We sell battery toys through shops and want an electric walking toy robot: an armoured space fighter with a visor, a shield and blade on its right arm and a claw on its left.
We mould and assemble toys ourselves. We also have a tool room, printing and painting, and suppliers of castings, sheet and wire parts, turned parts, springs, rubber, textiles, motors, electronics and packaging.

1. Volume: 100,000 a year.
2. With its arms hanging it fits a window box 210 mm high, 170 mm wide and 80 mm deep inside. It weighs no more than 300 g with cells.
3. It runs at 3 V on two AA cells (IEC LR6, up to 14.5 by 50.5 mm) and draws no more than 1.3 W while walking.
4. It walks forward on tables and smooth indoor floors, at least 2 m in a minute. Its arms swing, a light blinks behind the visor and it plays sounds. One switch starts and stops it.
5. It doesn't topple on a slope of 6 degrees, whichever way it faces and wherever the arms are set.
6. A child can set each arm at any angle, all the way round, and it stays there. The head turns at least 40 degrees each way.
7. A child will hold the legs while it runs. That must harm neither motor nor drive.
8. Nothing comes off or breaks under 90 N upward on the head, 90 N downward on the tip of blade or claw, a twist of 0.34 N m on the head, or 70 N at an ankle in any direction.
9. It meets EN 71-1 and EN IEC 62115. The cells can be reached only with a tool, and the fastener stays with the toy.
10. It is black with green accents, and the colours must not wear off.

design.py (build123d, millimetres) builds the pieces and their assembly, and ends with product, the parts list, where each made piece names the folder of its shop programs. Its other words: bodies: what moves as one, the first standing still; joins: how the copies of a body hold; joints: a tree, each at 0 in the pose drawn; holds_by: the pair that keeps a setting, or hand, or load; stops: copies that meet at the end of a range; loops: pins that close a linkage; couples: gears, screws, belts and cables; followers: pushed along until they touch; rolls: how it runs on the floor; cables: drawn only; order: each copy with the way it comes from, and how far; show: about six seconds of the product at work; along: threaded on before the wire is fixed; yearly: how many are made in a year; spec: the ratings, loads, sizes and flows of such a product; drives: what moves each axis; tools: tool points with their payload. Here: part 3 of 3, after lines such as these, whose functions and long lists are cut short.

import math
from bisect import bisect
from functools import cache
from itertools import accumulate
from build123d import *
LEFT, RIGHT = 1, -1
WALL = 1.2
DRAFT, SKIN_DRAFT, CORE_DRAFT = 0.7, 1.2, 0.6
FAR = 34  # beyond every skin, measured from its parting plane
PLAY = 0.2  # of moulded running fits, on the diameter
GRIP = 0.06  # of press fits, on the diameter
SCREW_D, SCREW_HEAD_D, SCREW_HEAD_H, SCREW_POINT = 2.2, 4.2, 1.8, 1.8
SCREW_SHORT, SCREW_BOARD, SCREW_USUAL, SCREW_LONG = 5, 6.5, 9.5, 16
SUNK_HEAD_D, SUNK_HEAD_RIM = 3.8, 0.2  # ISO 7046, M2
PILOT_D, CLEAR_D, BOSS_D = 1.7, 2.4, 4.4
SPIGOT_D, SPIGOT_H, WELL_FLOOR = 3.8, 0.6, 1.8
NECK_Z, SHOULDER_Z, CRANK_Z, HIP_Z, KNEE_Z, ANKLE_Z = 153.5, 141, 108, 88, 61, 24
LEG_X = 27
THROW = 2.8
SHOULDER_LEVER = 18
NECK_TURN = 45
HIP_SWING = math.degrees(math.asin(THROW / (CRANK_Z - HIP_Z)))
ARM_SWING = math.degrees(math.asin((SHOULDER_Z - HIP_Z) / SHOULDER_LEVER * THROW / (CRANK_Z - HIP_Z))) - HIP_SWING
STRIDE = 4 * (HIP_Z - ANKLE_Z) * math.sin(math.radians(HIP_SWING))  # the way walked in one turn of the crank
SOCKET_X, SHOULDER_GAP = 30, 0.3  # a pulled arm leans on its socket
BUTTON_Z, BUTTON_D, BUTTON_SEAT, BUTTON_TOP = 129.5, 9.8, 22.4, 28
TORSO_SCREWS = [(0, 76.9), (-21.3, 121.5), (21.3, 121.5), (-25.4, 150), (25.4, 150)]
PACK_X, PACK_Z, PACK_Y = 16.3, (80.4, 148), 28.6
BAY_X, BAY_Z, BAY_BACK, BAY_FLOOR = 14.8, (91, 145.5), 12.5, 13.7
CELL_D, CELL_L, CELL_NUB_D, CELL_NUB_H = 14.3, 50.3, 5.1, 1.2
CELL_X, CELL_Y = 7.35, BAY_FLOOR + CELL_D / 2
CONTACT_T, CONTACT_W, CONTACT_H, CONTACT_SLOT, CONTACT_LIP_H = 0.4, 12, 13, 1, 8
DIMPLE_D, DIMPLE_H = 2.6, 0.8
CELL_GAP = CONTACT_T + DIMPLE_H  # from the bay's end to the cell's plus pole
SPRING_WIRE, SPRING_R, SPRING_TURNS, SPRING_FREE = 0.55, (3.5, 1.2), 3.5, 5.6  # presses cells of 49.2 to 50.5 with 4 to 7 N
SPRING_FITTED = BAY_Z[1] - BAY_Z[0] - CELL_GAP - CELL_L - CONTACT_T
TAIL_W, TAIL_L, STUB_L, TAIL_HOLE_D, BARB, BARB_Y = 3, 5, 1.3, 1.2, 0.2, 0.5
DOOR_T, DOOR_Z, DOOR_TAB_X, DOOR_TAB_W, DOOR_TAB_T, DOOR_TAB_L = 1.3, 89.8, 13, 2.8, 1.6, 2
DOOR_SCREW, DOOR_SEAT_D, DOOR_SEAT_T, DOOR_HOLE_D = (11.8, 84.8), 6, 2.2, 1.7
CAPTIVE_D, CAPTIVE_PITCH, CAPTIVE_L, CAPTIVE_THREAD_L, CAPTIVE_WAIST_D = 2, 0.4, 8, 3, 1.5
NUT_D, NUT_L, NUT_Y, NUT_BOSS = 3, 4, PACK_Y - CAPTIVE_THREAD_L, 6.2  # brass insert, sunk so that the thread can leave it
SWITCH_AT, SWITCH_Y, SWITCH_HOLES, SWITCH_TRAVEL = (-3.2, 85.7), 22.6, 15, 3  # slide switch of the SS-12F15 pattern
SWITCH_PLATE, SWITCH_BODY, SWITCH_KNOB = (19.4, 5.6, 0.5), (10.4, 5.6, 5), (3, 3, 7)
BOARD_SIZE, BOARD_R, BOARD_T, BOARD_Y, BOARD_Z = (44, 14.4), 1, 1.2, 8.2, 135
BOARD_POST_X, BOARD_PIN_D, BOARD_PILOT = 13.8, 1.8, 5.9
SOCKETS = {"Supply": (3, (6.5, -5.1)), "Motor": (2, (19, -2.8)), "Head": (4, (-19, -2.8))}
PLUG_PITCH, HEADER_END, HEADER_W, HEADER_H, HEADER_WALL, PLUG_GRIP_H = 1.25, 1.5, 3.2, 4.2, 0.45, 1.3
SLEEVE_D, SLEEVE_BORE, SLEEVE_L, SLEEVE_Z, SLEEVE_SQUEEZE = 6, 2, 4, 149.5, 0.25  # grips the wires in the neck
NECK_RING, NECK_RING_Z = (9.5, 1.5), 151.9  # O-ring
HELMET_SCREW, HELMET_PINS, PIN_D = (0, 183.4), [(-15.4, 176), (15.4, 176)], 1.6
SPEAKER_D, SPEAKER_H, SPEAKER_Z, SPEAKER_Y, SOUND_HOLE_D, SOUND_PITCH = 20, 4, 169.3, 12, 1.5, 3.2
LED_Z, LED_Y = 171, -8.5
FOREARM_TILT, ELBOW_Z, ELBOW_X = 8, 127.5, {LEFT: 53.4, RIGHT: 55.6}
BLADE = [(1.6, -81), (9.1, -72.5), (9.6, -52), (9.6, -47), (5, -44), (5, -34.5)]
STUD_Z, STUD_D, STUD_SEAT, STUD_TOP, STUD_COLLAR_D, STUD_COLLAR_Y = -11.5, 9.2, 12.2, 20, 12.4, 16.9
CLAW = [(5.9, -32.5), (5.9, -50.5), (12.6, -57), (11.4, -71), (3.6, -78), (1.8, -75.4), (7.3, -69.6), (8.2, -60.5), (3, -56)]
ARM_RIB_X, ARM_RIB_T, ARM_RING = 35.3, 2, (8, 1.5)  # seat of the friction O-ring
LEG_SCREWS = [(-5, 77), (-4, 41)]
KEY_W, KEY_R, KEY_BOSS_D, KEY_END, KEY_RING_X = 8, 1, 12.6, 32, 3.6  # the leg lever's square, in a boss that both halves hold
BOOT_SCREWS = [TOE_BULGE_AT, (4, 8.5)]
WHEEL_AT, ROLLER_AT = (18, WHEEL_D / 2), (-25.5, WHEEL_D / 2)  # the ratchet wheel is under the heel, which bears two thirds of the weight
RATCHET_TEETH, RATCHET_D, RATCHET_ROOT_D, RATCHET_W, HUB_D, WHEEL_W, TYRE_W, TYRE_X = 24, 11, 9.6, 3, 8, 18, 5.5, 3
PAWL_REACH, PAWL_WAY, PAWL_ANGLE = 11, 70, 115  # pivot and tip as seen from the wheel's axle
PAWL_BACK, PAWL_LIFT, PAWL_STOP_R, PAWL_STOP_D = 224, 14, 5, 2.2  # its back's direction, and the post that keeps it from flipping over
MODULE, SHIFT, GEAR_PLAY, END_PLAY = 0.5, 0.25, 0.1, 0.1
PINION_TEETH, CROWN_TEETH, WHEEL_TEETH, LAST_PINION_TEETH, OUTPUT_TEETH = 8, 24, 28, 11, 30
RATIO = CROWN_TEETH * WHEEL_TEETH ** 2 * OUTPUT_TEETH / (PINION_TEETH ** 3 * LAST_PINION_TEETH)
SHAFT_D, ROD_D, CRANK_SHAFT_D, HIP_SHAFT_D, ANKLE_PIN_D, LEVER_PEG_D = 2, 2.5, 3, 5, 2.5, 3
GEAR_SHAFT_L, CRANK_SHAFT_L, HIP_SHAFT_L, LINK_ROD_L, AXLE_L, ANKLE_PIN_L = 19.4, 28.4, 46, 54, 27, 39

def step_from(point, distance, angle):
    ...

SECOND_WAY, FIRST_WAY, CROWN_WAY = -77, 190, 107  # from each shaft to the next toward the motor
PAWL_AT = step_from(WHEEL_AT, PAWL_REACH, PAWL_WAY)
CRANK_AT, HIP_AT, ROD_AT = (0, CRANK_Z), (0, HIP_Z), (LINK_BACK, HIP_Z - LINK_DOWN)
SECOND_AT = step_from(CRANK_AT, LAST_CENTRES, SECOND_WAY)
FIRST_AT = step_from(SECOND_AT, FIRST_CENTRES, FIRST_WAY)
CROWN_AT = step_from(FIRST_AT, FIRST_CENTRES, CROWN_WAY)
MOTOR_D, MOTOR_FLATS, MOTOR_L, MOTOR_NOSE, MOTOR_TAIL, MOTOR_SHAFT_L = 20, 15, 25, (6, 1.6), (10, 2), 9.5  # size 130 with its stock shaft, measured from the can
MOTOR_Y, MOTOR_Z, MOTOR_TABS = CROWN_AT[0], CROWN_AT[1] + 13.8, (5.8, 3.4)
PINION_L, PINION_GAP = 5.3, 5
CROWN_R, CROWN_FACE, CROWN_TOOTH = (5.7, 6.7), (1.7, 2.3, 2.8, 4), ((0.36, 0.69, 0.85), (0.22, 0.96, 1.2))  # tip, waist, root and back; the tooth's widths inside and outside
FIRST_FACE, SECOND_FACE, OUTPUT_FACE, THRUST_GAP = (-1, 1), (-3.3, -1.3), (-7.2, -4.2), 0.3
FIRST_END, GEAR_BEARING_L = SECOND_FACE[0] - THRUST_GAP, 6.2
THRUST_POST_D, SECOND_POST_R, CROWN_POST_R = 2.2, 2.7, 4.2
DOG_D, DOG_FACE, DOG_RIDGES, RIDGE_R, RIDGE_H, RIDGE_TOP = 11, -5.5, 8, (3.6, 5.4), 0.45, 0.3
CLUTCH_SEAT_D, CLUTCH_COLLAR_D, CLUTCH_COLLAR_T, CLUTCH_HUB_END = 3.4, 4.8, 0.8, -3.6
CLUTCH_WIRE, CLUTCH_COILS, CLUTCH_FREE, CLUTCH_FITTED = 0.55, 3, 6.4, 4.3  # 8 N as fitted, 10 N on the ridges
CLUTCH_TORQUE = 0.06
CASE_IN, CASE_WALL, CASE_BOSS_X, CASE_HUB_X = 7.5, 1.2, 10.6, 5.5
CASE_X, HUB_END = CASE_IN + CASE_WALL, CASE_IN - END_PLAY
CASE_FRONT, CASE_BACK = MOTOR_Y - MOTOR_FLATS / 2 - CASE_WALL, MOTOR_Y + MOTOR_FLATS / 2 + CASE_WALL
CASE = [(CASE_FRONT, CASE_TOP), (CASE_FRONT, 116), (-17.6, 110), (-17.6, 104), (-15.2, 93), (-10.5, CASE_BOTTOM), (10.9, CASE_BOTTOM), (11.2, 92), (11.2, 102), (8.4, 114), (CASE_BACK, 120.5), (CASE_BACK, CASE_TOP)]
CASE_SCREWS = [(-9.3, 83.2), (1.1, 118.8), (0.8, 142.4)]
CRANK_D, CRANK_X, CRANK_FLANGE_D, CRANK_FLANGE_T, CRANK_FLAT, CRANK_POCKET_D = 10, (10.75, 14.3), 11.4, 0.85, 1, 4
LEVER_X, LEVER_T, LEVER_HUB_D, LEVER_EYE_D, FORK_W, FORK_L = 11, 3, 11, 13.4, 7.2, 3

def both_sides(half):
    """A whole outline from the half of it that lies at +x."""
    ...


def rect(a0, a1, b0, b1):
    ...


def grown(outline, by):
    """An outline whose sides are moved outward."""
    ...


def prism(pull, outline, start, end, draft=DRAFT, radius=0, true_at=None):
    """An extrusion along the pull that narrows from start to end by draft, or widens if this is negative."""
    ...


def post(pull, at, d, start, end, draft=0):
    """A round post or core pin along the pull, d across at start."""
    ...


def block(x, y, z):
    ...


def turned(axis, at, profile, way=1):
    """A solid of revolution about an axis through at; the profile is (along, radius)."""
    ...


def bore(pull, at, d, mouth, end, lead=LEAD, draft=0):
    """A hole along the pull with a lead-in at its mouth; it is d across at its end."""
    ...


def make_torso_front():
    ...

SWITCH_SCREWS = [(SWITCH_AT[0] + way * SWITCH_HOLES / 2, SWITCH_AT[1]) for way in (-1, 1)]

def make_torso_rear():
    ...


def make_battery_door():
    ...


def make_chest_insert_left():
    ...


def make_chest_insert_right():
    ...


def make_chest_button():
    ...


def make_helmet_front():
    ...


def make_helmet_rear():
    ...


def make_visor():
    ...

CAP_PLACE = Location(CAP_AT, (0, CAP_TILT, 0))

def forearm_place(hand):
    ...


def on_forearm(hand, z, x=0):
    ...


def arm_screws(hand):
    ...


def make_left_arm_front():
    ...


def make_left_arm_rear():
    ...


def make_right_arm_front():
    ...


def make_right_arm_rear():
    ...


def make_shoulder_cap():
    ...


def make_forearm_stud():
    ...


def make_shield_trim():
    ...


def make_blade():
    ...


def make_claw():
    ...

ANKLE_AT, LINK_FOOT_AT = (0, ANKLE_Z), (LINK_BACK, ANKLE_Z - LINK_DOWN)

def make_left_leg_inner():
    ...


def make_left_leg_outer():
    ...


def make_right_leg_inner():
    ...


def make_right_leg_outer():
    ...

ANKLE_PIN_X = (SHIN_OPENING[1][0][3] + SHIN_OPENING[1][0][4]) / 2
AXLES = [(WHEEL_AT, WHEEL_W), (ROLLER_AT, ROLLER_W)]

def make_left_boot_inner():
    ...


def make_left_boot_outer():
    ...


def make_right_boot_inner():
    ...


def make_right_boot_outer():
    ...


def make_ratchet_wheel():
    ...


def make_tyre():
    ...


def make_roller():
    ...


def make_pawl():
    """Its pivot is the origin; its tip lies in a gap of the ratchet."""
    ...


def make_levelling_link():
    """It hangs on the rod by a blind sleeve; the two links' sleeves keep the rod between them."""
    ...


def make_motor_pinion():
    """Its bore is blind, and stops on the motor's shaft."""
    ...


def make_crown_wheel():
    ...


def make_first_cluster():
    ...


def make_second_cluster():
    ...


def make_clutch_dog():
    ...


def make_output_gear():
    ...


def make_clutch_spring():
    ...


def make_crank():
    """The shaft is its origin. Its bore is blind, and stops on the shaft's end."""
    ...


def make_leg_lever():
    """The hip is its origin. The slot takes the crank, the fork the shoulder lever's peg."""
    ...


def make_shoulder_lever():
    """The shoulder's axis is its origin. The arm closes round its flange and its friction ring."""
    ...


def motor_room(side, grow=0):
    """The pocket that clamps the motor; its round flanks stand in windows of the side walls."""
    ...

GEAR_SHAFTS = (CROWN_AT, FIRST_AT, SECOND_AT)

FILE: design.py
def gearbox_half(side):
    """side is the hand that it lies on. The gear shafts are pressed into the right half; the screws pass through the left."""
    with BuildPart() as case:
        add(prism("x", CASE, 0, side * CASE_X, 0.6, 1.5))
        add([post("x", at, BOSS_D + 0.4, 0, side * CASE_X, 0.6) for at in CASE_SCREWS])
        add([post("x", at, size, side * CASE_IN, side * CASE_BOSS_X, 2) for at, size in (*[(at, BOSS_D) for at in GEAR_SHAFTS], (CRANK_AT, CRANK_SHAFT_D + 3.4))])
        with BuildPart(mode=Mode.SUBTRACT):
            add(prism("x", grown(CASE, -CASE_WALL + 0.1), -side, side * CASE_IN, 0.6, 0.6, 0))
            add([post("x", at, BOSS_D - 0.1, -side * 2, side * CASE_X, -0.55) for at in CASE_SCREWS], mode=Mode.SUBTRACT)
            add([post("x", at, size + 2.4, side * CASE_HUB_X, side * CASE_X, -1) for at, size in case_bores()[1:]], mode=Mode.SUBTRACT)
            add(prism("x", rect(CASE_FRONT - 1, CASE_SCREWS[1][0], MOTOR_Z - 1.3, MOTOR_Z - 0.1), -side * 2, side * CASE_X, -0.55, true_at=0), mode=Mode.SUBTRACT)
        add(motor_room(side), mode=Mode.SUBTRACT)
        # Each loose gear runs between a wall and a boss or post, with END_PLAY to either
        if side == LEFT:
            add(post("x", step_from(SECOND_AT, SECOND_POST_R, FIRST_WAY + 180), THRUST_POST_D, CASE_IN + 0.5, SECOND_FACE[1] + END_PLAY, 1))
            add([bore("x", at, SHAFT_D + 0.04, CASE_IN, GEAR_SHAFT_L / 2 + END_PLAY) for at in GEAR_SHAFTS], mode=Mode.SUBTRACT)
            add([turned("x", at, [(-1, SPIGOT_D / 2 - 0.25), (SPIGOT_H, SPIGOT_D / 2 - 0.25), (SPIGOT_H, CLEAR_D / 2 + 0.07), (CASE_X + 1, CLEAR_D / 2 - 0.03)]) for at in CASE_SCREWS], mode=Mode.SUBTRACT)
        else:
            add(post("x", FIRST_AT, BOSS_D, -CASE_IN - 0.5, FIRST_END - END_PLAY, 1))
            add(post("x", step_from(CROWN_AT, CROWN_POST_R, 180), THRUST_POST_D, -CASE_IN - 0.5, CROWN_FACE[2] - END_PLAY, 1))
            add([bore("x", at, SHAFT_D - GRIP / 2, mouth, -GEAR_SHAFT_L / 2, 0.3) for at, mouth in zip(GEAR_SHAFTS, (-CASE_IN, FIRST_END - END_PLAY, -CASE_IN))], mode=Mode.SUBTRACT)
            add([post("x", at, SPIGOT_D - 0.6, -0.5, SPIGOT_H, 3) for at in CASE_SCREWS])
            add([post("x", at, PILOT_D + 0.1, 1, -CASE_X - 1, CORE_DRAFT) for at in CASE_SCREWS], mode=Mode.SUBTRACT)
        add(bore("x", *case_bores()[0], side * CASE_IN, side * FAR), mode=Mode.SUBTRACT)
        add([bore("x", at, size, side * CASE_X, side * (CASE_HUB_X - 0.1)) for at, size in case_bores()[1:]], mode=Mode.SUBTRACT)
    return case.part


def case_bores():
    return [(CRANK_AT, CRANK_SHAFT_D + GEAR_PLAY), (HIP_AT, HIP_SHAFT_D + 0.06), (ROD_AT, ROD_D + 0.06)]


def make_gearbox_left():
    return gearbox_half(LEFT)


def make_gearbox_right():
    return gearbox_half(RIGHT)


SHAFT_CHAMFER, SHAFT_POINT = 0.3, 0.6  # the longer point is on those that find their bores out of sight


def shaft(d, long, tip=SHAFT_CHAMFER):
    with BuildPart() as pin:
        Cylinder(d / 2, long)
        chamfer(pin.edges().filter_by(GeomType.CIRCLE), tip)
    return pin.part


def make_gear_shaft():
    return shaft(SHAFT_D, GEAR_SHAFT_L)


def crank_shaft_profile():
    """Journals, the seat of the output gear, whose shoulder stops the dog, and the collar of the spring."""
    r, end, collar = CRANK_SHAFT_D / 2, CRANK_SHAFT_L / 2, CLUTCH_HUB_END + CLUTCH_FITTED
    return [(-end, r - SHAFT_CHAMFER), (SHAFT_CHAMFER - end, r), (DOG_FACE, r), (DOG_FACE, CLUTCH_SEAT_D / 2), (collar, CLUTCH_SEAT_D / 2), (collar, CLUTCH_COLLAR_D / 2),
            (collar + CLUTCH_COLLAR_T, CLUTCH_COLLAR_D / 2), (collar + CLUTCH_COLLAR_T, r), (end - SHAFT_CHAMFER, r), (end, r - SHAFT_CHAMFER)]


def make_crank_shaft():
    with BuildPart() as pin:
        add(turned("z", (0, 0), crank_shaft_profile()))
        add([block((-CRANK_SHAFT_D, CRANK_SHAFT_D), (-hand * CRANK_FLAT, -hand * CRANK_SHAFT_D), (hand * CASE_BOSS_X, hand * CRANK_SHAFT_L)) for hand in (LEFT, RIGHT)], mode=Mode.SUBTRACT)
    return pin.part


def make_hip_shaft():
    return shaft(HIP_SHAFT_D, HIP_SHAFT_L, SHAFT_POINT)


def make_link_rod():
    """Hardened and tempered: it gives until a forced boot meets its stop, and springs back."""
    return shaft(ROD_D, LINK_ROD_L, SHAFT_POINT)


def make_wheel_axle():
    return shaft(SHAFT_D, AXLE_L)


def make_ankle_pin():
    return shaft(ANKLE_PIN_D, ANKLE_PIN_L)


# Electrics. A contact stands on the bay's floor at y = 0, and its barbed tails bite into slots there.
def contact_outline(cells, tail):
    side, half = CONTACT_W / 2, TAIL_W / 2
    edge = [(half, 0), (half, -BARB_Y + 0.2), (half + BARB, -BARB_Y), (half, -BARB_Y - 0.5), *[(half, 0.5 - tail)] * (tail == TAIL_L), (half - 0.3, -tail)]
    tails = [(x - u, v) for x in cells for u, v in both_sides(edge)]
    return [(cells[0] - side, 0), *tails, (cells[-1] + side, 0), (cells[-1] + side, CONTACT_H), (cells[0] - side, CONTACT_H)]


def contact(cells, tail):
    """A plate with a dimple for each cell: it meets the plus pole, or centres the spring."""
    dimple = [(0, DIMPLE_D / 2 + DIMPLE_H), (DIMPLE_H, DIMPLE_D / 2)]
    with BuildPart() as plate:
        with BuildSketch():
            Polygon(*contact_outline(cells, tail), align=None)
            if tail == TAIL_L:
                with Locations((0, 1.5 - tail)):
                    Circle(TAIL_HOLE_D / 2, mode=Mode.SUBTRACT)
        extrude(amount=CONTACT_T)
        add([turned("z", (x, CELL_Y - BAY_FLOOR), [(z + CONTACT_T, r) for z, r in dimple]) for x in cells])
        add([turned("z", (x, CELL_Y - BAY_FLOOR), dimple) for x in cells], mode=Mode.SUBTRACT)
    return plate.part


def make_terminal_contact():
    return contact([0], TAIL_L)


def make_bridge_contact():
    return contact([-CELL_X, CELL_X], STUB_L)


def make_sound_board():
    with BuildPart() as board:
        with BuildSketch():
            RectangleRounded(*BOARD_SIZE, BOARD_R)
            Circle(CLEAR_D / 2, mode=Mode.SUBTRACT)
            with Locations((BOARD_POST_X, 0)):
                Circle((BOARD_PIN_D + PLAY) / 2, mode=Mode.SUBTRACT)
        extrude(amount=BOARD_T)
    return board.part


# Bought parts
def make_motor():
    with BuildPart() as can:
        with BuildSketch():
            Circle(MOTOR_D / 2)
            Rectangle(MOTOR_D, MOTOR_FLATS, mode=Mode.INTERSECT)
        extrude(amount=MOTOR_L)
        add([post("z", (0, 0), MOTOR_NOSE[0], 0, -MOTOR_NOSE[1]), post("z", (0, 0), MOTOR_TAIL[0], MOTOR_L, MOTOR_L + MOTOR_TAIL[1])])
        add([block((way * MOTOR_TABS[0] - 0.2, way * MOTOR_TABS[0] + 0.2), (MOTOR_TABS[1] - 1, MOTOR_TABS[1] + 1), (MOTOR_L, MOTOR_L + 3)) for way in (-1, 1)])
        add(post("z", (0, 0), SHAFT_D + 0.04, -MOTOR_NOSE[1], MOTOR_L), mode=Mode.SUBTRACT)
    return can.part


def make_motor_shaft():
    with BuildPart() as rotor:
        add(post("z", (0, 0), SHAFT_D, -MOTOR_SHAFT_L, MOTOR_L - 0.05))
    return rotor.part


def make_switch():
    with BuildPart() as switch:
        Box(*SWITCH_PLATE, align=(Align.CENTER, Align.CENTER, Align.MAX))
        Box(*SWITCH_BODY, align=(Align.CENTER, Align.CENTER, Align.MAX))
        with GridLocations(SWITCH_HOLES, 0, 2, 1):
            Hole(CLEAR_D / 2)
        with Locations((0, 0, -SWITCH_BODY[2])), GridLocations(3, 0, 3, 1):
            Box(0.5, 1.6, 2.5, align=(Align.CENTER, Align.CENTER, Align.MAX))
        Box(SWITCH_KNOB[0] + SWITCH_TRAVEL, SWITCH_KNOB[1] + 0.1, 2.1, align=(Align.CENTER, Align.CENTER, Align.MAX), mode=Mode.SUBTRACT)
    return switch.part


def make_switch_knob():
    with BuildPart() as knob:
        with Locations((0, 0, -2)):
            Box(*SWITCH_KNOB[:2], SWITCH_KNOB[2] + 2, align=(Align.CENTER, Align.CENTER, Align.MIN))
    return knob.part


def make_speaker():
    with BuildPart() as speaker:
        add(turned("z", (0, 0), [(0.6, 0), (0.6, SPEAKER_D / 2 - 1.5), (0, SPEAKER_D / 2 - 1.2), (0, SPEAKER_D / 2), (2, SPEAKER_D / 2), (2.4, 5), (SPEAKER_H, 5)]))
        add([block((x - 0.8, x + 0.8), (6.2, 8.2), (2, 2.7)) for x in (-2, 2)])
    return speaker.part


def make_led():
    with BuildPart() as led:
        add(turned("z", (0, 0), [(0, 2.9), (1, 2.9), (1, 2.5), (6.1, 2.5)]))
        with Locations((0, 0, 6.1)):
            Sphere(2.5)
        Box(3, 0.5, 4, align=(Align.CENTER, Align.CENTER, Align.MAX))
    return led.part


def make_cell():
    with BuildPart() as cell:
        Cylinder(CELL_D / 2, CELL_L - CELL_NUB_H, align=(Align.CENTER, Align.CENTER, Align.MIN))
        chamfer(cell.edges().filter_by(GeomType.CIRCLE), 0.4)
        Cylinder(CELL_NUB_D / 2, CELL_L, align=(Align.CENTER, Align.CENTER, Align.MIN))
    return cell.part


def make_cell_spring():
    """A conical coil as fitted, pressed a little into the cell; its first and last half turns lie flat."""
    r, steps, rise = SPRING_WIRE / 2, round(12 * SPRING_TURNS), SPRING_FITTED + 0.2 - SPRING_WIRE
    height = lambda turn: r + rise * min(max((turn - 0.5) / (SPRING_TURNS - 1), 0), 1)
    coil = Spline([(*step_from((0, 0), SPRING_R[0] + (SPRING_R[1] - SPRING_R[0]) * k / steps, 30 * k), height(k / 12)) for k in range(steps + 1)])
    with BuildPart() as spring:
        with BuildSketch(Plane(coil @ 0, z_dir=coil % 0)):
            Circle(r)
        sweep(path=coil)
    return spring.part


def make_neck_sleeve():
    with BuildPart() as sleeve:
        Cylinder(SLEEVE_D / 2, SLEEVE_L, align=(Align.CENTER, Align.CENTER, Align.MIN))
        Hole(SLEEVE_BORE / 2)
    return sleeve.part


def make_o_ring(inside, cord):
    with BuildPart() as ring:
        Torus((inside + cord) / 2, cord / 2)
    return ring.part


def screw_of(profile, recess):
    with BuildPart() as screw:
        add(turned("z", (0, 0), profile))
        with Locations((0, 0, profile[-1][0])), PolarLocations(0, 2, angular_range=180):
            Box(recess, 0.5, 1.6, mode=Mode.SUBTRACT)
    return screw.part


def make_screw(long):
    r = SCREW_D / 2
    return screw_of([(-long, 0.2), (SCREW_POINT - long, r), (0, r), (0, SCREW_HEAD_D / 2), (1.05, SCREW_HEAD_D / 2), (SCREW_HEAD_H, 1.4)], 2.2)


def make_door_screw():
    r, waist, head, thread_end = CAPTIVE_D / 2, CAPTIVE_WAIST_D / 2, SUNK_HEAD_D / 2, CAPTIVE_THREAD_L - CAPTIVE_L
    return screw_of([(-CAPTIVE_L, waist), (r - waist - CAPTIVE_L, r), (thread_end, r), (thread_end, waist), (waist - head - SUNK_HEAD_RIM, waist), (-SUNK_HEAD_RIM, head), (0, head)], 1.8)


def make_door_nut():
    with BuildPart() as nut:
        Cylinder(NUT_D / 2, NUT_L, align=(Align.CENTER, Align.CENTER, Align.MAX))
        Hole(CAPTIVE_D / 2)
    return nut.part


def plug_nose(ways, tight=0):
    """The part of a plug that enters its socket, with the rib that keys it."""
    x, y = PLUG_PITCH * (ways - 1) / 2 + HEADER_END - HEADER_WALL + tight / 2, HEADER_W / 2 - HEADER_WALL + tight / 2
    return block((-x, x), (-y, y), (1, HEADER_H)) + block((-0.4, 0.4), (0, HEADER_W / 2), (1.6, HEADER_H))


def make_socket(ways):
    with BuildPart() as header:
        Box(PLUG_PITCH * (ways - 1) + 2 * HEADER_END, HEADER_W, HEADER_H, align=(Align.CENTER, Align.CENTER, Align.MIN))
        add(plug_nose(ways), mode=Mode.SUBTRACT)
    return header.part


def make_plug(ways):
    with BuildPart() as plug:
        with Locations((0, 0, HEADER_H)):
            Box(PLUG_PITCH * (ways - 1) + 2 * HEADER_END, HEADER_W - 0.4, PLUG_GRIP_H, align=(Align.CENTER, Align.CENTER, Align.MIN))
        add(plug_nose(ways, GRIP / 2))
    return plug.part


# Places
def facing(origin, z, x):
    return Location(Plane(origin, x_dir=x, z_dir=z))


def on_x(at, x=0, turn=0, way=1):
    """A piece's z along the robot's x (or against it) and its y upward, through at = (y, z)."""
    return facing((x, *at), (way, 0, 0), (0, way, 0)) * Location((0, 0, 0), (0, 0, turn))

def on_y(at, y, way=1):
    return facing((at[0], y, at[1]), (0, way, 0), (1, 0, 0))


def meshed(turn, teeth, way, mate_teeth):
    """The turn of a mate that lies in the direction way, so that its gaps meet the teeth."""
    return way + 180 - 180 / mate_teeth + (way - turn) * teeth / mate_teeth


SECOND_TURN = meshed(0, OUTPUT_TEETH, SECOND_WAY, LAST_PINION_TEETH)
FIRST_TURN = meshed(SECOND_TURN, WHEEL_TEETH, FIRST_WAY, PINION_TEETH)
CROWN_TURN = meshed(FIRST_TURN, WHEEL_TEETH, CROWN_WAY, PINION_TEETH)
PINION_TURN = 180 / PINION_TEETH + (90 - CROWN_TURN) * CROWN_TEETH / PINION_TEETH
HANDS = (LEFT, RIGHT)
MIRROR_TURN = {LEFT: Location(), RIGHT: Location((0, 0, 0), (0, 0, 180))}
SHIELD_PLACE = Location((-ELBOW_X[RIGHT], 0, ELBOW_Z), (0, FOREARM_TILT, 0))
BOARD_PLACE = on_y((0, BOARD_Z), BOARD_Y, -1)
SOCKET_PLACES = {name: BOARD_PLACE * Location((x, y, BOARD_T), (0, 0, 90)) for name, (ways, (x, y)) in SOCKETS.items()}
SOCKET_PLACES["Supply"] = BOARD_PLACE * Location((*SOCKETS["Supply"][1], BOARD_T + HEADER_W / 2), (90, 0, 0)) * Location((0, 0, -HEADER_H / 2))  # lies flat, mouth down

if __name__ == "__main__":
    usual, short, long = make_screw(SCREW_USUAL), make_screw(SCREW_SHORT), make_screw(SCREW_LONG)
    cap, crank, leg_lever, shoulder_lever, link = make_shoulder_cap(), make_crank(), make_leg_lever(), make_shoulder_lever(), make_levelling_link()
    wheel, tyre, roller, pawl, axle, ankle_pin, gear_shaft = make_ratchet_wheel(), make_tyre(), make_roller(), make_pawl(), make_wheel_axle(), make_ankle_pin(), make_gear_shaft()
    cell, spring, terminal, arm_ring = make_cell(), make_cell_spring(), make_terminal_contact(), make_o_ring(*ARM_RING)
    assembly = Compound(children=[
        Location() * make_torso_rear(),  # Torso rear-1
        Location() * make_torso_front(),  # Torso front-1
        Location() * make_battery_door(),  # Battery door-1
        on_y((0, BUTTON_Z), -BUTTON_SEAT, -1) * make_chest_button(),  # Chest button-1
        Location() * make_chest_insert_left(),  # Chest insert left-1
        Location() * make_chest_insert_right(),  # Chest insert right-1
        *[on_y(at, WELL_FLOOR) * usual for at in TORSO_SCREWS],  # Torso screw
        on_y(DOOR_SCREW, PACK_Y + DOOR_SEAT_T) * make_door_screw(),  # Door screw-1
        on_y(DOOR_SCREW, NUT_Y) * make_door_nut(),  # Door nut-1
        Location() * make_helmet_front(),  # Helmet front-1
        Location() * make_helmet_rear(),  # Helmet rear-1
        Location() * make_visor(),  # Visor-1
        on_y(HELMET_SCREW, WELL_FLOOR) * usual,  # Helmet screw-1
        Location((0, 0, NECK_RING_Z)) * make_o_ring(*NECK_RING),  # Neck ring-1
        Location((0, 0, SLEEVE_Z)) * make_neck_sleeve(),  # Neck sleeve-1
        on_y((0, LED_Z), LED_Y, -1) * make_led(),  # LED-1
        on_y((0, SPEAKER_Z), SPEAKER_Y, -1) * make_speaker(),  # Speaker-1
        Location() * make_left_arm_front(),  # Left arm front-1
        Location() * make_left_arm_rear(),  # Left arm rear-1
        Location() * make_right_arm_front(),  # Right arm front-1
        Location() * make_right_arm_rear(),  # Right arm rear-1
        *[MIRROR_TURN[hand] * CAP_PLACE * cap for hand in HANDS],  # Shoulder cap
        forearm_place(LEFT) * make_claw(),  # Claw-1
        forearm_place(LEFT) * on_y((0, STUD_Z), -STUD_SEAT, -1) * make_forearm_stud(),  # Forearm stud-1
        SHIELD_PLACE * make_blade(),  # Blade-1
        SHIELD_PLACE * make_shield_trim(),  # Shield trim-1
        *[on_y((hand * x, z), WELL_FLOOR) * usual for hand in HANDS for x, z in arm_screws(hand)],  # Arm screw
        *[on_x((0, SHOULDER_Z), way=hand) * shoulder_lever for hand in HANDS],  # Shoulder lever
        *[on_x((0, SHOULDER_Z), hand * (ARM_RIB_X + ARM_RIB_T / 2)) * arm_ring for hand in HANDS],  # Shoulder ring
        Location() * make_gearbox_left(),  # Gearbox left-1
        Location() * make_gearbox_right(),  # Gearbox right-1
        *[on_x(at, CASE_X) * long for at in CASE_SCREWS],  # Gearbox screw
        Location((0, MOTOR_Y, MOTOR_Z)) * make_motor(),  # Motor-1
        Location((0, MOTOR_Y, MOTOR_Z)) * make_motor_shaft(),  # Motor shaft-1
        Location((0, MOTOR_Y, MOTOR_Z - PINION_GAP - PINION_L), (0, 0, PINION_TURN)) * make_motor_pinion(),  # Motor pinion-1
        on_x(CROWN_AT, turn=CROWN_TURN) * make_crown_wheel(),  # Crown wheel-1
        on_x(FIRST_AT, turn=FIRST_TURN) * make_first_cluster(),  # First cluster-1
        on_x(SECOND_AT, turn=SECOND_TURN) * make_second_cluster(),  # Second cluster-1
        on_x(CRANK_AT) * make_output_gear(),  # Output gear-1
        on_x(CRANK_AT) * make_clutch_dog(),  # Clutch dog-1
        on_x(CRANK_AT, CLUTCH_HUB_END) * make_clutch_spring(),  # Clutch spring-1
        *[on_x(at) * gear_shaft for at in GEAR_SHAFTS],  # Gear shaft
        on_x(CRANK_AT) * make_crank_shaft(),  # Crank shaft-1
        *[on_x(CRANK_AT, turn=turn, way=hand) * crank for hand, turn in zip(HANDS, (0, 180))],  # Crank
        on_x(HIP_AT) * make_hip_shaft(),  # Hip shaft-1
        on_x(ROD_AT) * make_link_rod(),  # Link rod-1
        *[on_x(HIP_AT, way=hand) * leg_lever for hand in HANDS],  # Leg lever
        *[on_x(HIP_AT, hand * (KEY_END + WALL), way=hand) * usual for hand in HANDS],  # Hip screw
        Location((LEG_X, 0, 0)) * make_left_leg_inner(),  # Left leg inner-1
        Location((LEG_X, 0, 0)) * make_left_leg_outer(),  # Left leg outer-1
        Location((-LEG_X, 0, 0)) * make_right_leg_inner(),  # Right leg inner-1
        Location((-LEG_X, 0, 0)) * make_right_leg_outer(),  # Right leg outer-1
        *[on_x(at, hand * (LEG_X - WELL_FLOOR), way=-hand) * usual for hand in HANDS for at in LEG_SCREWS],  # Leg screw
        *[on_x(ROD_AT, hand * LEG_X, way=-hand) * link for hand in HANDS],  # Levelling link
        *[on_x(ANKLE_AT, hand * (LEG_X + ANKLE_PIN_X)) * ankle_pin for hand in HANDS],  # Ankle pin
        Location((LEG_X, 0, 0)) * make_left_boot_inner(),  # Left boot inner-1
        Location((LEG_X, 0, 0)) * make_left_boot_outer(),  # Left boot outer-1
        Location((-LEG_X, 0, 0)) * make_right_boot_inner(),  # Right boot inner-1
        Location((-LEG_X, 0, 0)) * make_right_boot_outer(),  # Right boot outer-1
        *[on_x(at, hand * (LEG_X - WELL_FLOOR), way=-hand) * usual for hand in HANDS for at in BOOT_SCREWS],  # Boot screw
        *[on_x(at, hand * LEG_X, way=hand) * axle for hand in HANDS for at, wide in AXLES],  # Wheel axle
        *[on_x(WHEEL_AT, hand * LEG_X, PAWL_ANGLE) * wheel for hand in HANDS],  # Ratchet wheel
        *[on_x(WHEEL_AT, hand * LEG_X + way * TYRE_X, way=way) * tyre for hand in HANDS for way in (1, -1)],  # Tyre
        *[on_x(ROLLER_AT, hand * LEG_X) * roller for hand in HANDS],  # Roller
        *[on_x(PAWL_AT, hand * LEG_X) * pawl for hand in HANDS],  # Pawl
        facing((CELL_X, CELL_Y, BAY_Z[1] - CELL_GAP - CELL_L), (0, 0, 1), (1, 0, 0)) * cell,  # Cell-1
        facing((-CELL_X, CELL_Y, BAY_Z[0] + CELL_GAP + CELL_L), (0, 0, -1), (1, 0, 0)) * cell,  # Cell-2
        facing((CELL_X, CELL_Y, BAY_Z[0] + CONTACT_T), (0, 0, 1), (1, 0, 0)) * spring,  # Cell spring-1
        facing((-CELL_X, CELL_Y, BAY_Z[1] - CONTACT_T), (0, 0, -1), (1, 0, 0)) * spring,  # Cell spring-2
        *[facing((hand * CELL_X, BAY_FLOOR, BAY_Z[1]), (0, 0, -1), (-1, 0, 0)) * terminal for hand in HANDS],  # Terminal contact
        Location((0, BAY_FLOOR, BAY_Z[0])) * make_bridge_contact(),  # Bridge contact-1
        on_y(SWITCH_AT, SWITCH_Y) * make_switch(),  # Switch-1
        on_y((SWITCH_AT[0] - SWITCH_TRAVEL / 2, SWITCH_AT[1]), SWITCH_Y) * make_switch_knob(),  # Switch knob-1
        *[on_y(at, SWITCH_Y - SWITCH_PLATE[2], -1) * short for at in SWITCH_SCREWS],  # Switch screw
        BOARD_PLACE * make_sound_board(),  # Sound board-1
        on_y((0, BOARD_Z), BOARD_Y - BOARD_T, -1) * make_screw(SCREW_BOARD),  # Board screw-1
        SOCKET_PLACES["Supply"] * make_socket(SOCKETS["Supply"][0]),  # Supply socket-1
        SOCKET_PLACES["Motor"] * make_socket(SOCKETS["Motor"][0]),  # Motor socket-1
        SOCKET_PLACES["Head"] * make_socket(SOCKETS["Head"][0]),  # Head socket-1
        SOCKET_PLACES["Supply"] * make_plug(SOCKETS["Supply"][0]),  # Supply plug-1
        SOCKET_PLACES["Motor"] * make_plug(SOCKETS["Motor"][0]),  # Motor plug-1
        SOCKET_PLACES["Head"] * make_plug(SOCKETS["Head"][0]),  # Head plug-1
    ])

BLACK, GREEN, NATURAL, STEEL = "#1b1a1e plastic", "#2fc04c plastic", "#ece8da plastic", "nickel"
ACETAL, WIRE, STRIP = "acetal (POM)", "steel C45", "brass C260"
MADE = [
    ("ABS", BLACK, ["Torso front", "Torso rear", "Battery door", "Helmet front", "Helmet rear", "Left arm front", "Left arm rear", "Right arm front", "Right arm rear",
                    "Left leg inner", "Left leg outer", "Right leg inner", "Right leg outer", "Left boot inner", "Left boot outer", "Right boot inner", "Right boot outer"]),
    ("ABS", GREEN, ["Chest button", "Chest insert left", "Chest insert right", "Shoulder cap", "Claw", "Forearm stud", "Blade", "Shield trim"]),
    ("PC", "#1f2b25 translucent plastic", ["Visor"]),
    ("ABS", NATURAL, ["Gearbox left", "Gearbox right"]),
    (ACETAL, NATURAL, ["Motor pinion", "First cluster", "Output gear", "Leg lever", "Levelling link", "Pawl"]),
    ("PA6", NATURAL, ["Crown wheel", "Second cluster", "Clutch dog", "Crank", "Shoulder lever", "Ratchet wheel", "Roller"]),
    ("spring steel", "steel", ["Clutch spring"]),
    ("TPE", "black rubber", ["Tyre"]),
    (WIRE, STEEL, ["Gear shaft", "Crank shaft", "Hip shaft", "Link rod", "Wheel axle", "Ankle pin"]),
    (STRIP, STEEL, ["Terminal contact", "Bridge contact"]),
    ("FR4", "green", ["Sound board"]),
]
MOTOR, SWITCH = "brushed DC motor, size 130, 3 V 0.7 W, 8000 rpm, knurled shaft", "slide switch, SS-12F15 pattern with a 7 mm knob, 1 A 12 V"
PIECES = {name: {"folder": name.lower().replace(" ", "_"), "material": material, "finish": finish} for material, finish, names in MADE for name in names}
PIECES |= {f"{place} screw": {"bought": f"TAPPING {SCREW_D}x{SCREW_USUAL}"} for place in ("Torso", "Helmet", "Arm", "Hip", "Leg", "Boot")}
PIECES |= {
    "Gearbox screw": {"bought": f"TAPPING {SCREW_D}x{SCREW_LONG}"},
    "Switch screw": {"bought": f"TAPPING {SCREW_D}x{SCREW_SHORT}"},
    "Board screw": {"bought": f"TAPPING {SCREW_D}x{SCREW_BOARD}"},
    "Door screw": {"bought": f"countersunk captive screw M{CAPTIVE_D} x {CAPTIVE_L} with a {CAPTIVE_WAIST_D} waist", "material": "steel", "finish": "zinc steel", "grams": 0.17,
                   "threads": [{"male": True, "d": CAPTIVE_D, "pitch": CAPTIVE_PITCH, "from": [0, 0, CAPTIVE_THREAD_L - CAPTIVE_L], "to": [0, 0, -CAPTIVE_L]}]},
    "Door nut": {"bought": f"INSERT M{CAPTIVE_D}x{NUT_L}"},
    "Cell spring": {"bought": f"conical spring for AA cells, {SPRING_WIRE} wire, {SPRING_FREE} free", "material": "spring steel", "finish": STEEL, "grams": 0.1, "flexible": True},
    "Neck sleeve": {"bought": f"silicone tube {SLEEVE_BORE} x {SLEEVE_D}", "material": "silicone", "finish": "white rubber", "grams": 0.1},
    "Neck ring": {"bought": "ORING {}x{}".format(*NECK_RING)},
    "Shoulder ring": {"bought": "ORING {}x{}".format(*ARM_RING)},
    "Cell": {"bought": "CELL AA", "grams": 23},
    "LED": {"bought": "LED 5", "finish": "clear"},
    "Speaker": {"bought": "speaker 20 mm, 8 ohm 0.5 W", "material": "steel", "finish": "zinc steel", "grams": 2.5},
    "Motor": {"bought": MOTOR, "material": "steel", "finish": "zinc steel", "grams": 16},
    "Motor shaft": {"bought": MOTOR, "material": "steel", "finish": "steel", "grams": 0.8},
    "Switch": {"bought": SWITCH, "material": "steel", "finish": "zinc steel", "grams": 0.8},
    "Switch knob": {"bought": SWITCH, "material": "PA6", "finish": "black plastic", "grams": 0.1},
}
PIECES |= {f"{name} {kind}": {"bought": f"PicoBlade {kind}, {ways} ways, {PLUG_PITCH} pitch, 1 A", "material": "PA6", "finish": NATURAL, "grams": 0.025 * ways}
           for name, (ways, at) in SOCKETS.items() for kind in ("socket", "plug")}
SIDES = [(LEFT, "left", "Left", 1), (RIGHT, "right", "Right", 2)]
TIPS = [("Claw-1", LEFT, on_forearm(LEFT, CLAW[4][1])), ("Blade-1", RIGHT, on_forearm(RIGHT, BLADE[0][1]))]
X, Y, Z, FORWARD, DOWN = [1, 0, 0], [0, 1, 0], [0, 0, 1], [0, -1, 0], [0, 0, -1]


def copies(piece, *numbers):
    return [f"{piece}-{n}" for n in numbers]


def hinge(name, on, moves, at, x=0, **more):
    return {"name": name, "type": "hinge", "on": on, "moves": moves, "at": [x, *at], "axis": X, **more}


def put(pieces, way=None, travel=30, **more):
    return {"put": [pieces] if isinstance(pieces, str) else pieces, **({"from": way, "travel": travel} if way else {}), **more}


def limb_bodies(hand, side, Side, n):
    ornaments = ["Claw-1", "Forearm stud-1"] if hand == LEFT else ["Blade-1", "Shield trim-1"]
    return {
        f"{side} leg": [f"{Side} leg inner-1", f"{Side} leg outer-1", f"Leg lever-{n}", f"Hip screw-{n}", *copies("Leg screw", 2 * n - 1, 2 * n)],
        f"{side} link": [f"Levelling link-{n}"],
        f"{side} boot": [f"{Side} boot inner-1", f"{Side} boot outer-1", f"Ankle pin-{n}", *copies("Boot screw", 2 * n - 1, 2 * n), *copies("Wheel axle", 2 * n - 1, 2 * n)],
        f"{side} wheel": [f"Ratchet wheel-{n}", *copies("Tyre", 2 * n - 1, 2 * n)],
        f"{side} roller": [f"Roller-{n}"],
        f"{side} pawl": [f"Pawl-{n}"],
        f"{side} shoulder": [f"Shoulder lever-{n}", f"Shoulder ring-{n}"],
        f"{side} arm": [f"{Side} arm front-1", f"{Side} arm rear-1", f"Shoulder cap-{n}", *ornaments, *copies("Arm screw", 2 * n - 1, 2 * n)],
    }


def limb_joints(hand, side, Side, n):
    x, swing = hand * LEG_X, [-HIP_SWING, HIP_SWING]
    return [
        hinge(f"{side} hip", "torso", f"{side} leg", HIP_AT, hand * LEVER_X, range=swing),
        hinge(f"{side} ankle", f"{side} leg", f"{side} boot", ANKLE_AT, x, range=swing),
        hinge(f"{side} link", "torso", f"{side} link", ROD_AT, x, range=swing),
        hinge(f"{side} wheel", f"{side} boot", f"{side} wheel", WHEEL_AT, x),  # the pawl lets it turn forward only
        hinge(f"{side} roller", f"{side} boot", f"{side} roller", ROLLER_AT, x),
        hinge(f"{side} pawl", f"{side} boot", f"{side} pawl", PAWL_AT, x, range=[-PAWL_LIFT, 1]),
        hinge(f"{side} arm swing", "torso", f"{side} shoulder", (0, SHOULDER_Z), hand * SOCKET_X, range=[-ARM_SWING, ARM_SWING]),
        hinge(f"{side} shoulder", f"{side} shoulder", f"{side} arm", (0, SHOULDER_Z), hand * ARM_RIB_X, holds_by=[f"Shoulder ring-{n}", f"{Side} arm front-1"]),
    ]


def limb_loops(hand, side, Side, n):
    x = hand * (LEVER_X + LEVER_T / 2)
    return [
        {"between": [f"{side} leg", "crank"], "type": "slot", "along": Z, "at": [x, 0, CRANK_Z + hand * THROW], "axis": X},
        {"between": [f"{side} leg", f"{side} shoulder"], "type": "slot", "along": Z, "at": [x, 0, SHOULDER_Z - SHOULDER_LEVER], "axis": X},
        {"between": [f"{side} link", f"{side} boot"], "at": [hand * LEG_X, *LINK_FOOT_AT], "axis": X},
    ]


def limb_groups(hand, side, Side, n):
    out, inward, pair = [hand, 0, 0], [-hand, 0, 0], (2 * n - 1, 2 * n)
    knob, tool = ("Forearm stud-1", "Claw-1") if hand == LEFT else ("Shield trim-1", "Blade-1")
    return [
        {"group": f"{side} wheel set", "steps": [put(f"Ratchet wheel-{n}"), put(f"Tyre-{pair[0]}", X, 8), put(f"Tyre-{pair[1]}", [-1, 0, 0], 8)]},
        {"group": f"{side} outer boot", "steps": [put(f"{Side} boot outer-1"), put(copies("Wheel axle", *pair), inward)]},
        {"group": f"{side} leg", "steps": [
            put(f"{Side} leg inner-1"), put(f"Leg lever-{n}", inward, 18), put(f"Hip screw-{n}", out, 10), put(f"Levelling link-{n}", out, 18), put(f"{Side} leg outer-1", out, 20),
            put(copies("Leg screw", *pair), inward), put(f"Ankle pin-{n}", out, 45), put(f"@{side} outer boot", out, 35),
            put(f"@{side} wheel set", inward), put(f"Roller-{n}", inward), put(f"Pawl-{n}", path=[[-3 * hand, 0, 0], [-30 * hand, 0, 0]]), put(f"{Side} boot inner-1", inward), put(copies("Boot screw", *pair), inward)]},
        {"group": f"{side} shoulder", "steps": [put(f"Shoulder lever-{n}"), put(f"Shoulder ring-{n}", out, 6)]},
        {"group": f"{side} arm front", "steps": [put(f"{Side} arm front-1"), put(knob, [0, hand, 0]), put(tool, Y), put(f"Shoulder cap-{n}", Y, 40)]},
    ]


def shoulder_step(hand, side, Side, n):
    """The peg is hooked into the leg lever's fork, and the hub swung back into the rear torso's bearings."""
    return put(f"@{side} shoulder", turn={"at": [0, 0, SHOULDER_Z - SHOULDER_LEVER], "axis": X, "angle": 30}, path=[[0, 0, FORK_L + LEVER_PEG_D / 2 + 0.3], [0, -30, 0]])


def arm_steps(hand, side, Side, n):
    """The arm is closed round its hub once the torso holds this."""
    return [put(f"@{side} arm front", FORWARD), put(f"{Side} arm rear-1", Y), put(copies("Arm screw", 2 * n - 1, 2 * n), Y)]


def wire(colour, *through):
    return {"d": 0.8, "finish": f"{colour} plastic", "through": [list(spot) for spot in through]}


def terminal_of(plug, way):
    """Where the wire of a way, counted from 1, enters its plug."""
    ways = SOCKETS[plug][0]
    return list((SOCKET_PLACES[plug] * Location((PLUG_PITCH * (way - (ways + 1) / 2), 0, HEADER_H + PLUG_GRIP_H))).position)


def to_gearbox_top(plug, way):
    """From a plug, in a slack loop before the shoulder lever, up beside the motor. The wires lie side by side."""
    x, y, z = terminal_of(plug, way)
    hand, lane = math.copysign(1, x), 0.9 * (way - 1)
    return [("torso", [x, y, z], FORWARD), ("torso", [x, -8.4 + lane / 2, z], FORWARD), ("torso", [hand * 15.4, -13 + lane, z + 0.4], [-hand, 0, 0.3]),
            ("torso", [hand * 12.2, -11.4 + 1.2 * lane, 138], [0, 0.4, 1]), ("torso", [hand * 11.2, -6.4 + 1.2 * lane, 144.8], [-hand * 0.6, 0.4, 0.6])]


def through_neck(colour, way, corner, *inside):
    """From the head's plug to the neck's axis, where turning moves it least, and through the sleeve into the helmet."""
    return wire(colour, *to_gearbox_top("Head", way), ("torso", [-5, -2.6 + 0.9 * way, 146.2], [1, 0.2, 0]), *[("head", [0.41 * corner[0], 0.41 * corner[1], z], Z) for z in (SLEEVE_Z + 0.5, 157)], *inside)


TAIL_Y, TERMINAL_Y, DUCT_Y = BAY_FLOOR + 0.5 - TAIL_L, SWITCH_Y - SWITCH_BODY[2] - 2.2, BAY_BACK - 0.6
# One rail: 3 V from two AA cells in series, in 0.08 mm2 wire. The motor takes 0.3 A walking, 0.45 A at its rating and 0.55 A while the clutch slips, so held legs don't stall it.
# Plus terminal > slide switch (the only stop) > supply plug; minus terminal > supply plug. On the board a resettable fuse (holds 0.75 A, trips at 1.5 A) guards against shorts.
# Motor plug: the fused rail and minus. Head plug: the sound chip blinks the LED through a resistor and works the speaker through a transistor.
# The leads come crimped, the head's with their sleeve, and are soldered to contacts, switch, motor, LED and speaker before these are covered.
CABLES = [
    wire("red", ("torso", [CELL_X, TAIL_Y, BAY_Z[1] - CONTACT_T], DOWN), ("torso", [5, 10.8, 135], [-0.1, 0, -1]), ("torso", [2, DUCT_Y, 112], DOWN), ("torso", [2, DUCT_Y, 91], DOWN),
         ("torso", [SWITCH_AT[0] + 3, TERMINAL_Y, SWITCH_AT[1]], [-0.3, 1, -0.3])),
    wire("red", ("torso", [SWITCH_AT[0], TERMINAL_Y, SWITCH_AT[1]], [0.3, -1, 0.3]), ("torso", [0.6, DUCT_Y, 91], Z), ("torso", [0.6, DUCT_Y, 106], Z), ("torso", [3.6, 8.6, 117], [0.3, -0.5, 1]),
         ("torso", terminal_of("Supply", 1), Z)),
    wire("black", ("torso", [-CELL_X, TAIL_Y, BAY_Z[1] - CONTACT_T], DOWN), ("torso", [-4.5, 10.4, 133], [0.3, 0, -1]), ("torso", [-0.6, 10.2, 125.4], [0.7, 0, -1]), ("torso", [5, 8, 121.8], [1, -0.9, 0]),
         ("torso", terminal_of("Supply", 3), Z)),
    wire("red", *to_gearbox_top("Motor", 1), ("torso", [MOTOR_TABS[0] + 0.2, MOTOR_Y + MOTOR_TABS[1], 146.4], [-1, -0.2, 0])),
    wire("black", *to_gearbox_top("Motor", 2), ("torso", [5.5, -3.2, 146.8], [-1, 0, 0]), ("torso", [0.2 - MOTOR_TABS[0], MOTOR_Y + MOTOR_TABS[1], 146.5], [-1, -0.5, 0])),
    *[through_neck("yellow", n, (way, -1), ("head", [way * 1.2 - 1, 1.6, 166], Z), ("head", [way * 1.2, LED_Y + 4, LED_Z], FORWARD)) for n, way in ((1, 1), (2, -1))],
    *[through_neck("white", n, (way, 1), ("head", [way * 1.5 + 2, 3, 169], Z), ("head", [way * 2, SPEAKER_Y - 2.7, SPEAKER_Z + 7.2], Y)) for n, way in ((3, -1), (4, 1))],
]

product = {
    "name": "Space Warrior walking toy robot",
    "yearly": 100000,
    "pieces": PIECES,
    "bodies": {
        "torso": ["Torso rear-1"],
        "head": ["Helmet front-1", "Helmet rear-1", "Visor-1", "Helmet screw-1", "Neck ring-1", "Neck sleeve-1", "LED-1", "Speaker-1"],
        "rotor": ["Motor shaft-1", "Motor pinion-1"],
        "crown": ["Crown wheel-1"],
        "first cluster": ["First cluster-1"],
        "second cluster": ["Second cluster-1"],
        "crank": ["Crank shaft-1", "Clutch dog-1", "Output gear-1", "Clutch spring-1", "Crank-1", "Crank-2"],  # as one, until the clutch slips
        "switch knob": ["Switch knob-1"],
        **{name: members for s in SIDES for name, members in limb_bodies(*s).items()},
    },
    # The presses are knurled (pinion, shafts, axles, dog, nut), on flats (cranks), stretched on (tyres) or barbed (contacts); the plugs hold by friction
    "joins": [
        *[[piece, "Torso front-1", "glue"] for piece in ("Chest button-1", "Chest insert left-1", "Chest insert right-1")],
        ["Visor-1", "Helmet front-1", "glue"], ["Speaker-1", "Helmet rear-1", "glue"], ["LED-1", "Visor-1", "glue"],
        ["Shoulder cap-1", "Left arm front-1", "glue"], ["Shoulder cap-2", "Right arm front-1", "glue"], ["Forearm stud-1", "Left arm front-1", "glue"], ["Shield trim-1", "Right arm front-1", "glue"],
        ["Motor pinion-1", "Motor shaft-1", "press"], ["Door nut-1", "Torso rear-1", "press"],
        *[[piece, "Gearbox right-1", "press"] for piece in copies("Gear shaft", 1, 2, 3)],
        *[[piece, "Crank shaft-1", "press"] for piece in ("Clutch dog-1", "Crank-1", "Crank-2")],
        *[[piece, f"{Side} boot outer-1", "press"] for hand, side, Side, n in SIDES for piece in copies("Wheel axle", 2 * n - 1, 2 * n)],
        *[join for name in SOCKETS for join in ([f"{name} socket-1", "Sound board-1", "solder"], [f"{name} plug-1", f"{name} socket-1", "press"])],
        *[[f"Tyre-{n}", f"Ratchet wheel-{(n + 1) // 2}", "press"] for n in (1, 2, 3, 4)],
        *[[piece, "Torso rear-1", "press"] for piece in ("Terminal contact-1", "Terminal contact-2", "Bridge contact-1")],
        ["Cell spring-1", "Bridge contact-1", "solder"], ["Cell spring-2", "Terminal contact-2", "solder"],
    ],
    "joints": [
        hinge("crank", "torso", "crank", CRANK_AT),
        hinge("second cluster", "torso", "second cluster", SECOND_AT),
        hinge("first cluster", "torso", "first cluster", FIRST_AT),
        hinge("crown", "torso", "crown", CROWN_AT),
        {"name": "motor", "type": "hinge", "on": "torso", "moves": "rotor", "at": [0, MOTOR_Y, MOTOR_Z], "axis": Z},
        {"name": "neck", "type": "hinge", "on": "torso", "moves": "head", "at": [0, 0, NECK_RING_Z], "axis": Z, "range": [-NECK_TURN, NECK_TURN], "holds_by": ["Neck ring-1", "Torso front-1"]},
        {"name": "switch", "type": "slide", "on": "torso", "moves": "switch knob", "at": [SWITCH_AT[0], SWITCH_Y, SWITCH_AT[1]], "axis": X, "range": [0, SWITCH_TRAVEL], "holds_by": ["Switch knob-1", "Switch-1"]},
        *[joint for s in SIDES for joint in limb_joints(*s)],
    ],
    "stops": [
        *[{"joint": "neck", "at": way * NECK_TURN, "between": ["Helmet rear-1", "Torso rear-1"]} for way in (-1, 1)],
        *[{"joint": f"{side} pawl", "at": -PAWL_LIFT, "between": [f"Pawl-{n}", f"{Side} boot outer-1"]} for hand, side, Side, n in SIDES],
        *[{"joint": "switch", "at": at, "between": ["Switch knob-1", "Switch-1"]} for at in (0, SWITCH_TRAVEL)],
    ],
    "loops": [loop for s in SIDES for loop in limb_loops(*s)],
    "couples": [
        {"follows": "second cluster", "drive": "crank", "ratio": -OUTPUT_TEETH / LAST_PINION_TEETH, "between": ["Second cluster-1", "Output gear-1"]},
        {"follows": "first cluster", "drive": "second cluster", "ratio": -WHEEL_TEETH / PINION_TEETH, "between": ["First cluster-1", "Second cluster-1"]},
        {"follows": "crown", "drive": "first cluster", "ratio": -WHEEL_TEETH / PINION_TEETH, "between": ["Crown wheel-1", "First cluster-1"]},
        {"follows": "motor", "drive": "crown", "ratio": -CROWN_TEETH / PINION_TEETH, "between": ["Motor pinion-1", "Crown wheel-1"]},
    ],
    "followers": [{"joint": f"{side} pawl", "between": [f"Pawl-{n}", f"Ratchet wheel-{n}"], "toward": 1} for hand, side, Side, n in SIDES],
    "rolls": {"along": [0, -1, 0], "wheels": [w for hand, side, Side, n in SIDES for w in ([f"{side} wheel", f"Tyre-{2 * n}"], [f"{side} roller", f"Roller-{n}"])]},
    # 0.8 mN m at 8000 rpm through 100:1 at half efficiency; the clutch sets the peak
    "drives": [{"joint": "crank", "by": ["Motor-1", "Motor shaft-1"], "rated": 0.04, "peak": CLUTCH_TORQUE, "speed": round(8000 * 6 / RATIO)}],
    "tools": [{"on": tip, "at": [hand * x, 0, z], "payload_kg": 0} for tip, hand, (x, z) in TIPS],  # ornaments, which carry nothing
    "cables": CABLES,
    "order": [
        *[group for s in SIDES for group in limb_groups(*s)],
        {"group": "motor", "steps": [put(["Motor-1", "Motor shaft-1"]), put("Motor pinion-1", [0, 0, -1], 8)]},
        {"group": "crank shaft", "steps": [put("Crank shaft-1"), *[put(piece, [-1, 0, 0], 16) for piece in ("Clutch spring-1", "Output gear-1", "Clutch dog-1")]]},
        {"group": "drive", "steps": [
            put("Gearbox right-1"), put(copies("Gear shaft", 1, 2, 3), X), put("@crank shaft", X), put("Second cluster-1", X), put("First cluster-1", X),
            put("@motor", X), put("Crown wheel-1", X), put("Gearbox left-1", X, 35), put(copies("Gearbox screw", 1, 2, 3), X), put("Hip shaft-1", X, 35), put("Link rod-1", X, 40),
            put("@left leg", X, 25), put("@right leg", [-1, 0, 0], 25), put("Crank-1", X, 8), put("Crank-2", [-1, 0, 0], 8)]},
        {"group": "board", "steps": [put("Sound board-1"), put([f"{name} socket-1" for name in SOCKETS], FORWARD, 5)]},
        {"group": "face", "steps": [put("Helmet front-1"), put("Visor-1", Y), put("LED-1", Y)]},
        {"group": "skull", "steps": [put("Helmet rear-1"), put("Speaker-1", [0, -1, 0])]},
        {"group": "head", "steps": [put("@face"), put("Neck sleeve-1", Y), put("@skull", Y), put("Helmet screw-1", Y), put("Neck ring-1", [0, 0, -1], 8)]},
        {"group": "chest", "steps": [put("Torso front-1"), put(["Chest button-1", "Chest insert left-1", "Chest insert right-1"], Y)]},
        {"group": "bridge", "steps": [put("Bridge contact-1"), put("Cell spring-1", Z, 5)]},
        {"group": "minus terminal", "steps": [put("Terminal contact-2"), put("Cell spring-2", DOWN, 5)]},
        put("Torso rear-1"),
        put("Door nut-1", Y, 10),
        *[put(contact, Y) for contact in ("Terminal contact-1", "@minus terminal", "@bridge")],
        put(["Switch-1", "Switch knob-1"], FORWARD),
        put(copies("Switch screw", 1, 2), FORWARD),
        put("@board", FORWARD),
        put("Board screw-1", FORWARD),
        put("Supply plug-1", path=[[0, 0, -HEADER_H], [0, -20, 0]]),
        put("@drive", FORWARD, 70),
        *[shoulder_step(*s) for s in SIDES],
        put("@head", FORWARD, 45),
        put(["Motor plug-1", "Head plug-1"], FORWARD),
        put("@chest", FORWARD, 45),
        put(copies("Torso screw", 1, 2, 3, 4, 5), Y),
        *[step for s in SIDES for step in arm_steps(*s)],
        put(copies("Cell", 1, 2), Y),
        put("Battery door-1", path=[[0, 0, -DOOR_TAB_L - 0.3], [0, 20, 0]]),
        put("Door screw-1", Y, 10),
    ],
    "show": [
        {"move": {"switch": SWITCH_TRAVEL}, "seconds": 0.3},
        {"light": True, "seconds": 0.3},
        {"move": {"crank": 1080, "roll": round(3 * STRIDE)}, "seconds": 2.4, "steady": True},
        {"move": {"right shoulder": -100, "left shoulder": -45, "neck": -40}, "seconds": 1},
        {"move": {"crank": 1800, "roll": round(5 * STRIDE), "neck": 40}, "seconds": 1.6, "steady": True},
        {"move": {"right shoulder": 0, "left shoulder": 0, "neck": 0}, "seconds": 0.8},
    ],
    "spec": {
        "size": [None, None, 190], "volts": 3, "watts": 1.3,
        "grams": 230,
        "loads": [  # a child's pull and twist, as toys are tested, and the motor's stall should the clutch stick
            *[{"on": tip, "newtons": 90, "way": DOWN} for tip, hand, spot in TIPS],
            {"on": "Helmet front-1", "newtons": 90, "way": Z},
            {"joint": "neck", "newton_metres": 0.34},
            {"joint": "crank", "newton_metres": 0.13},
        ],
    },
}
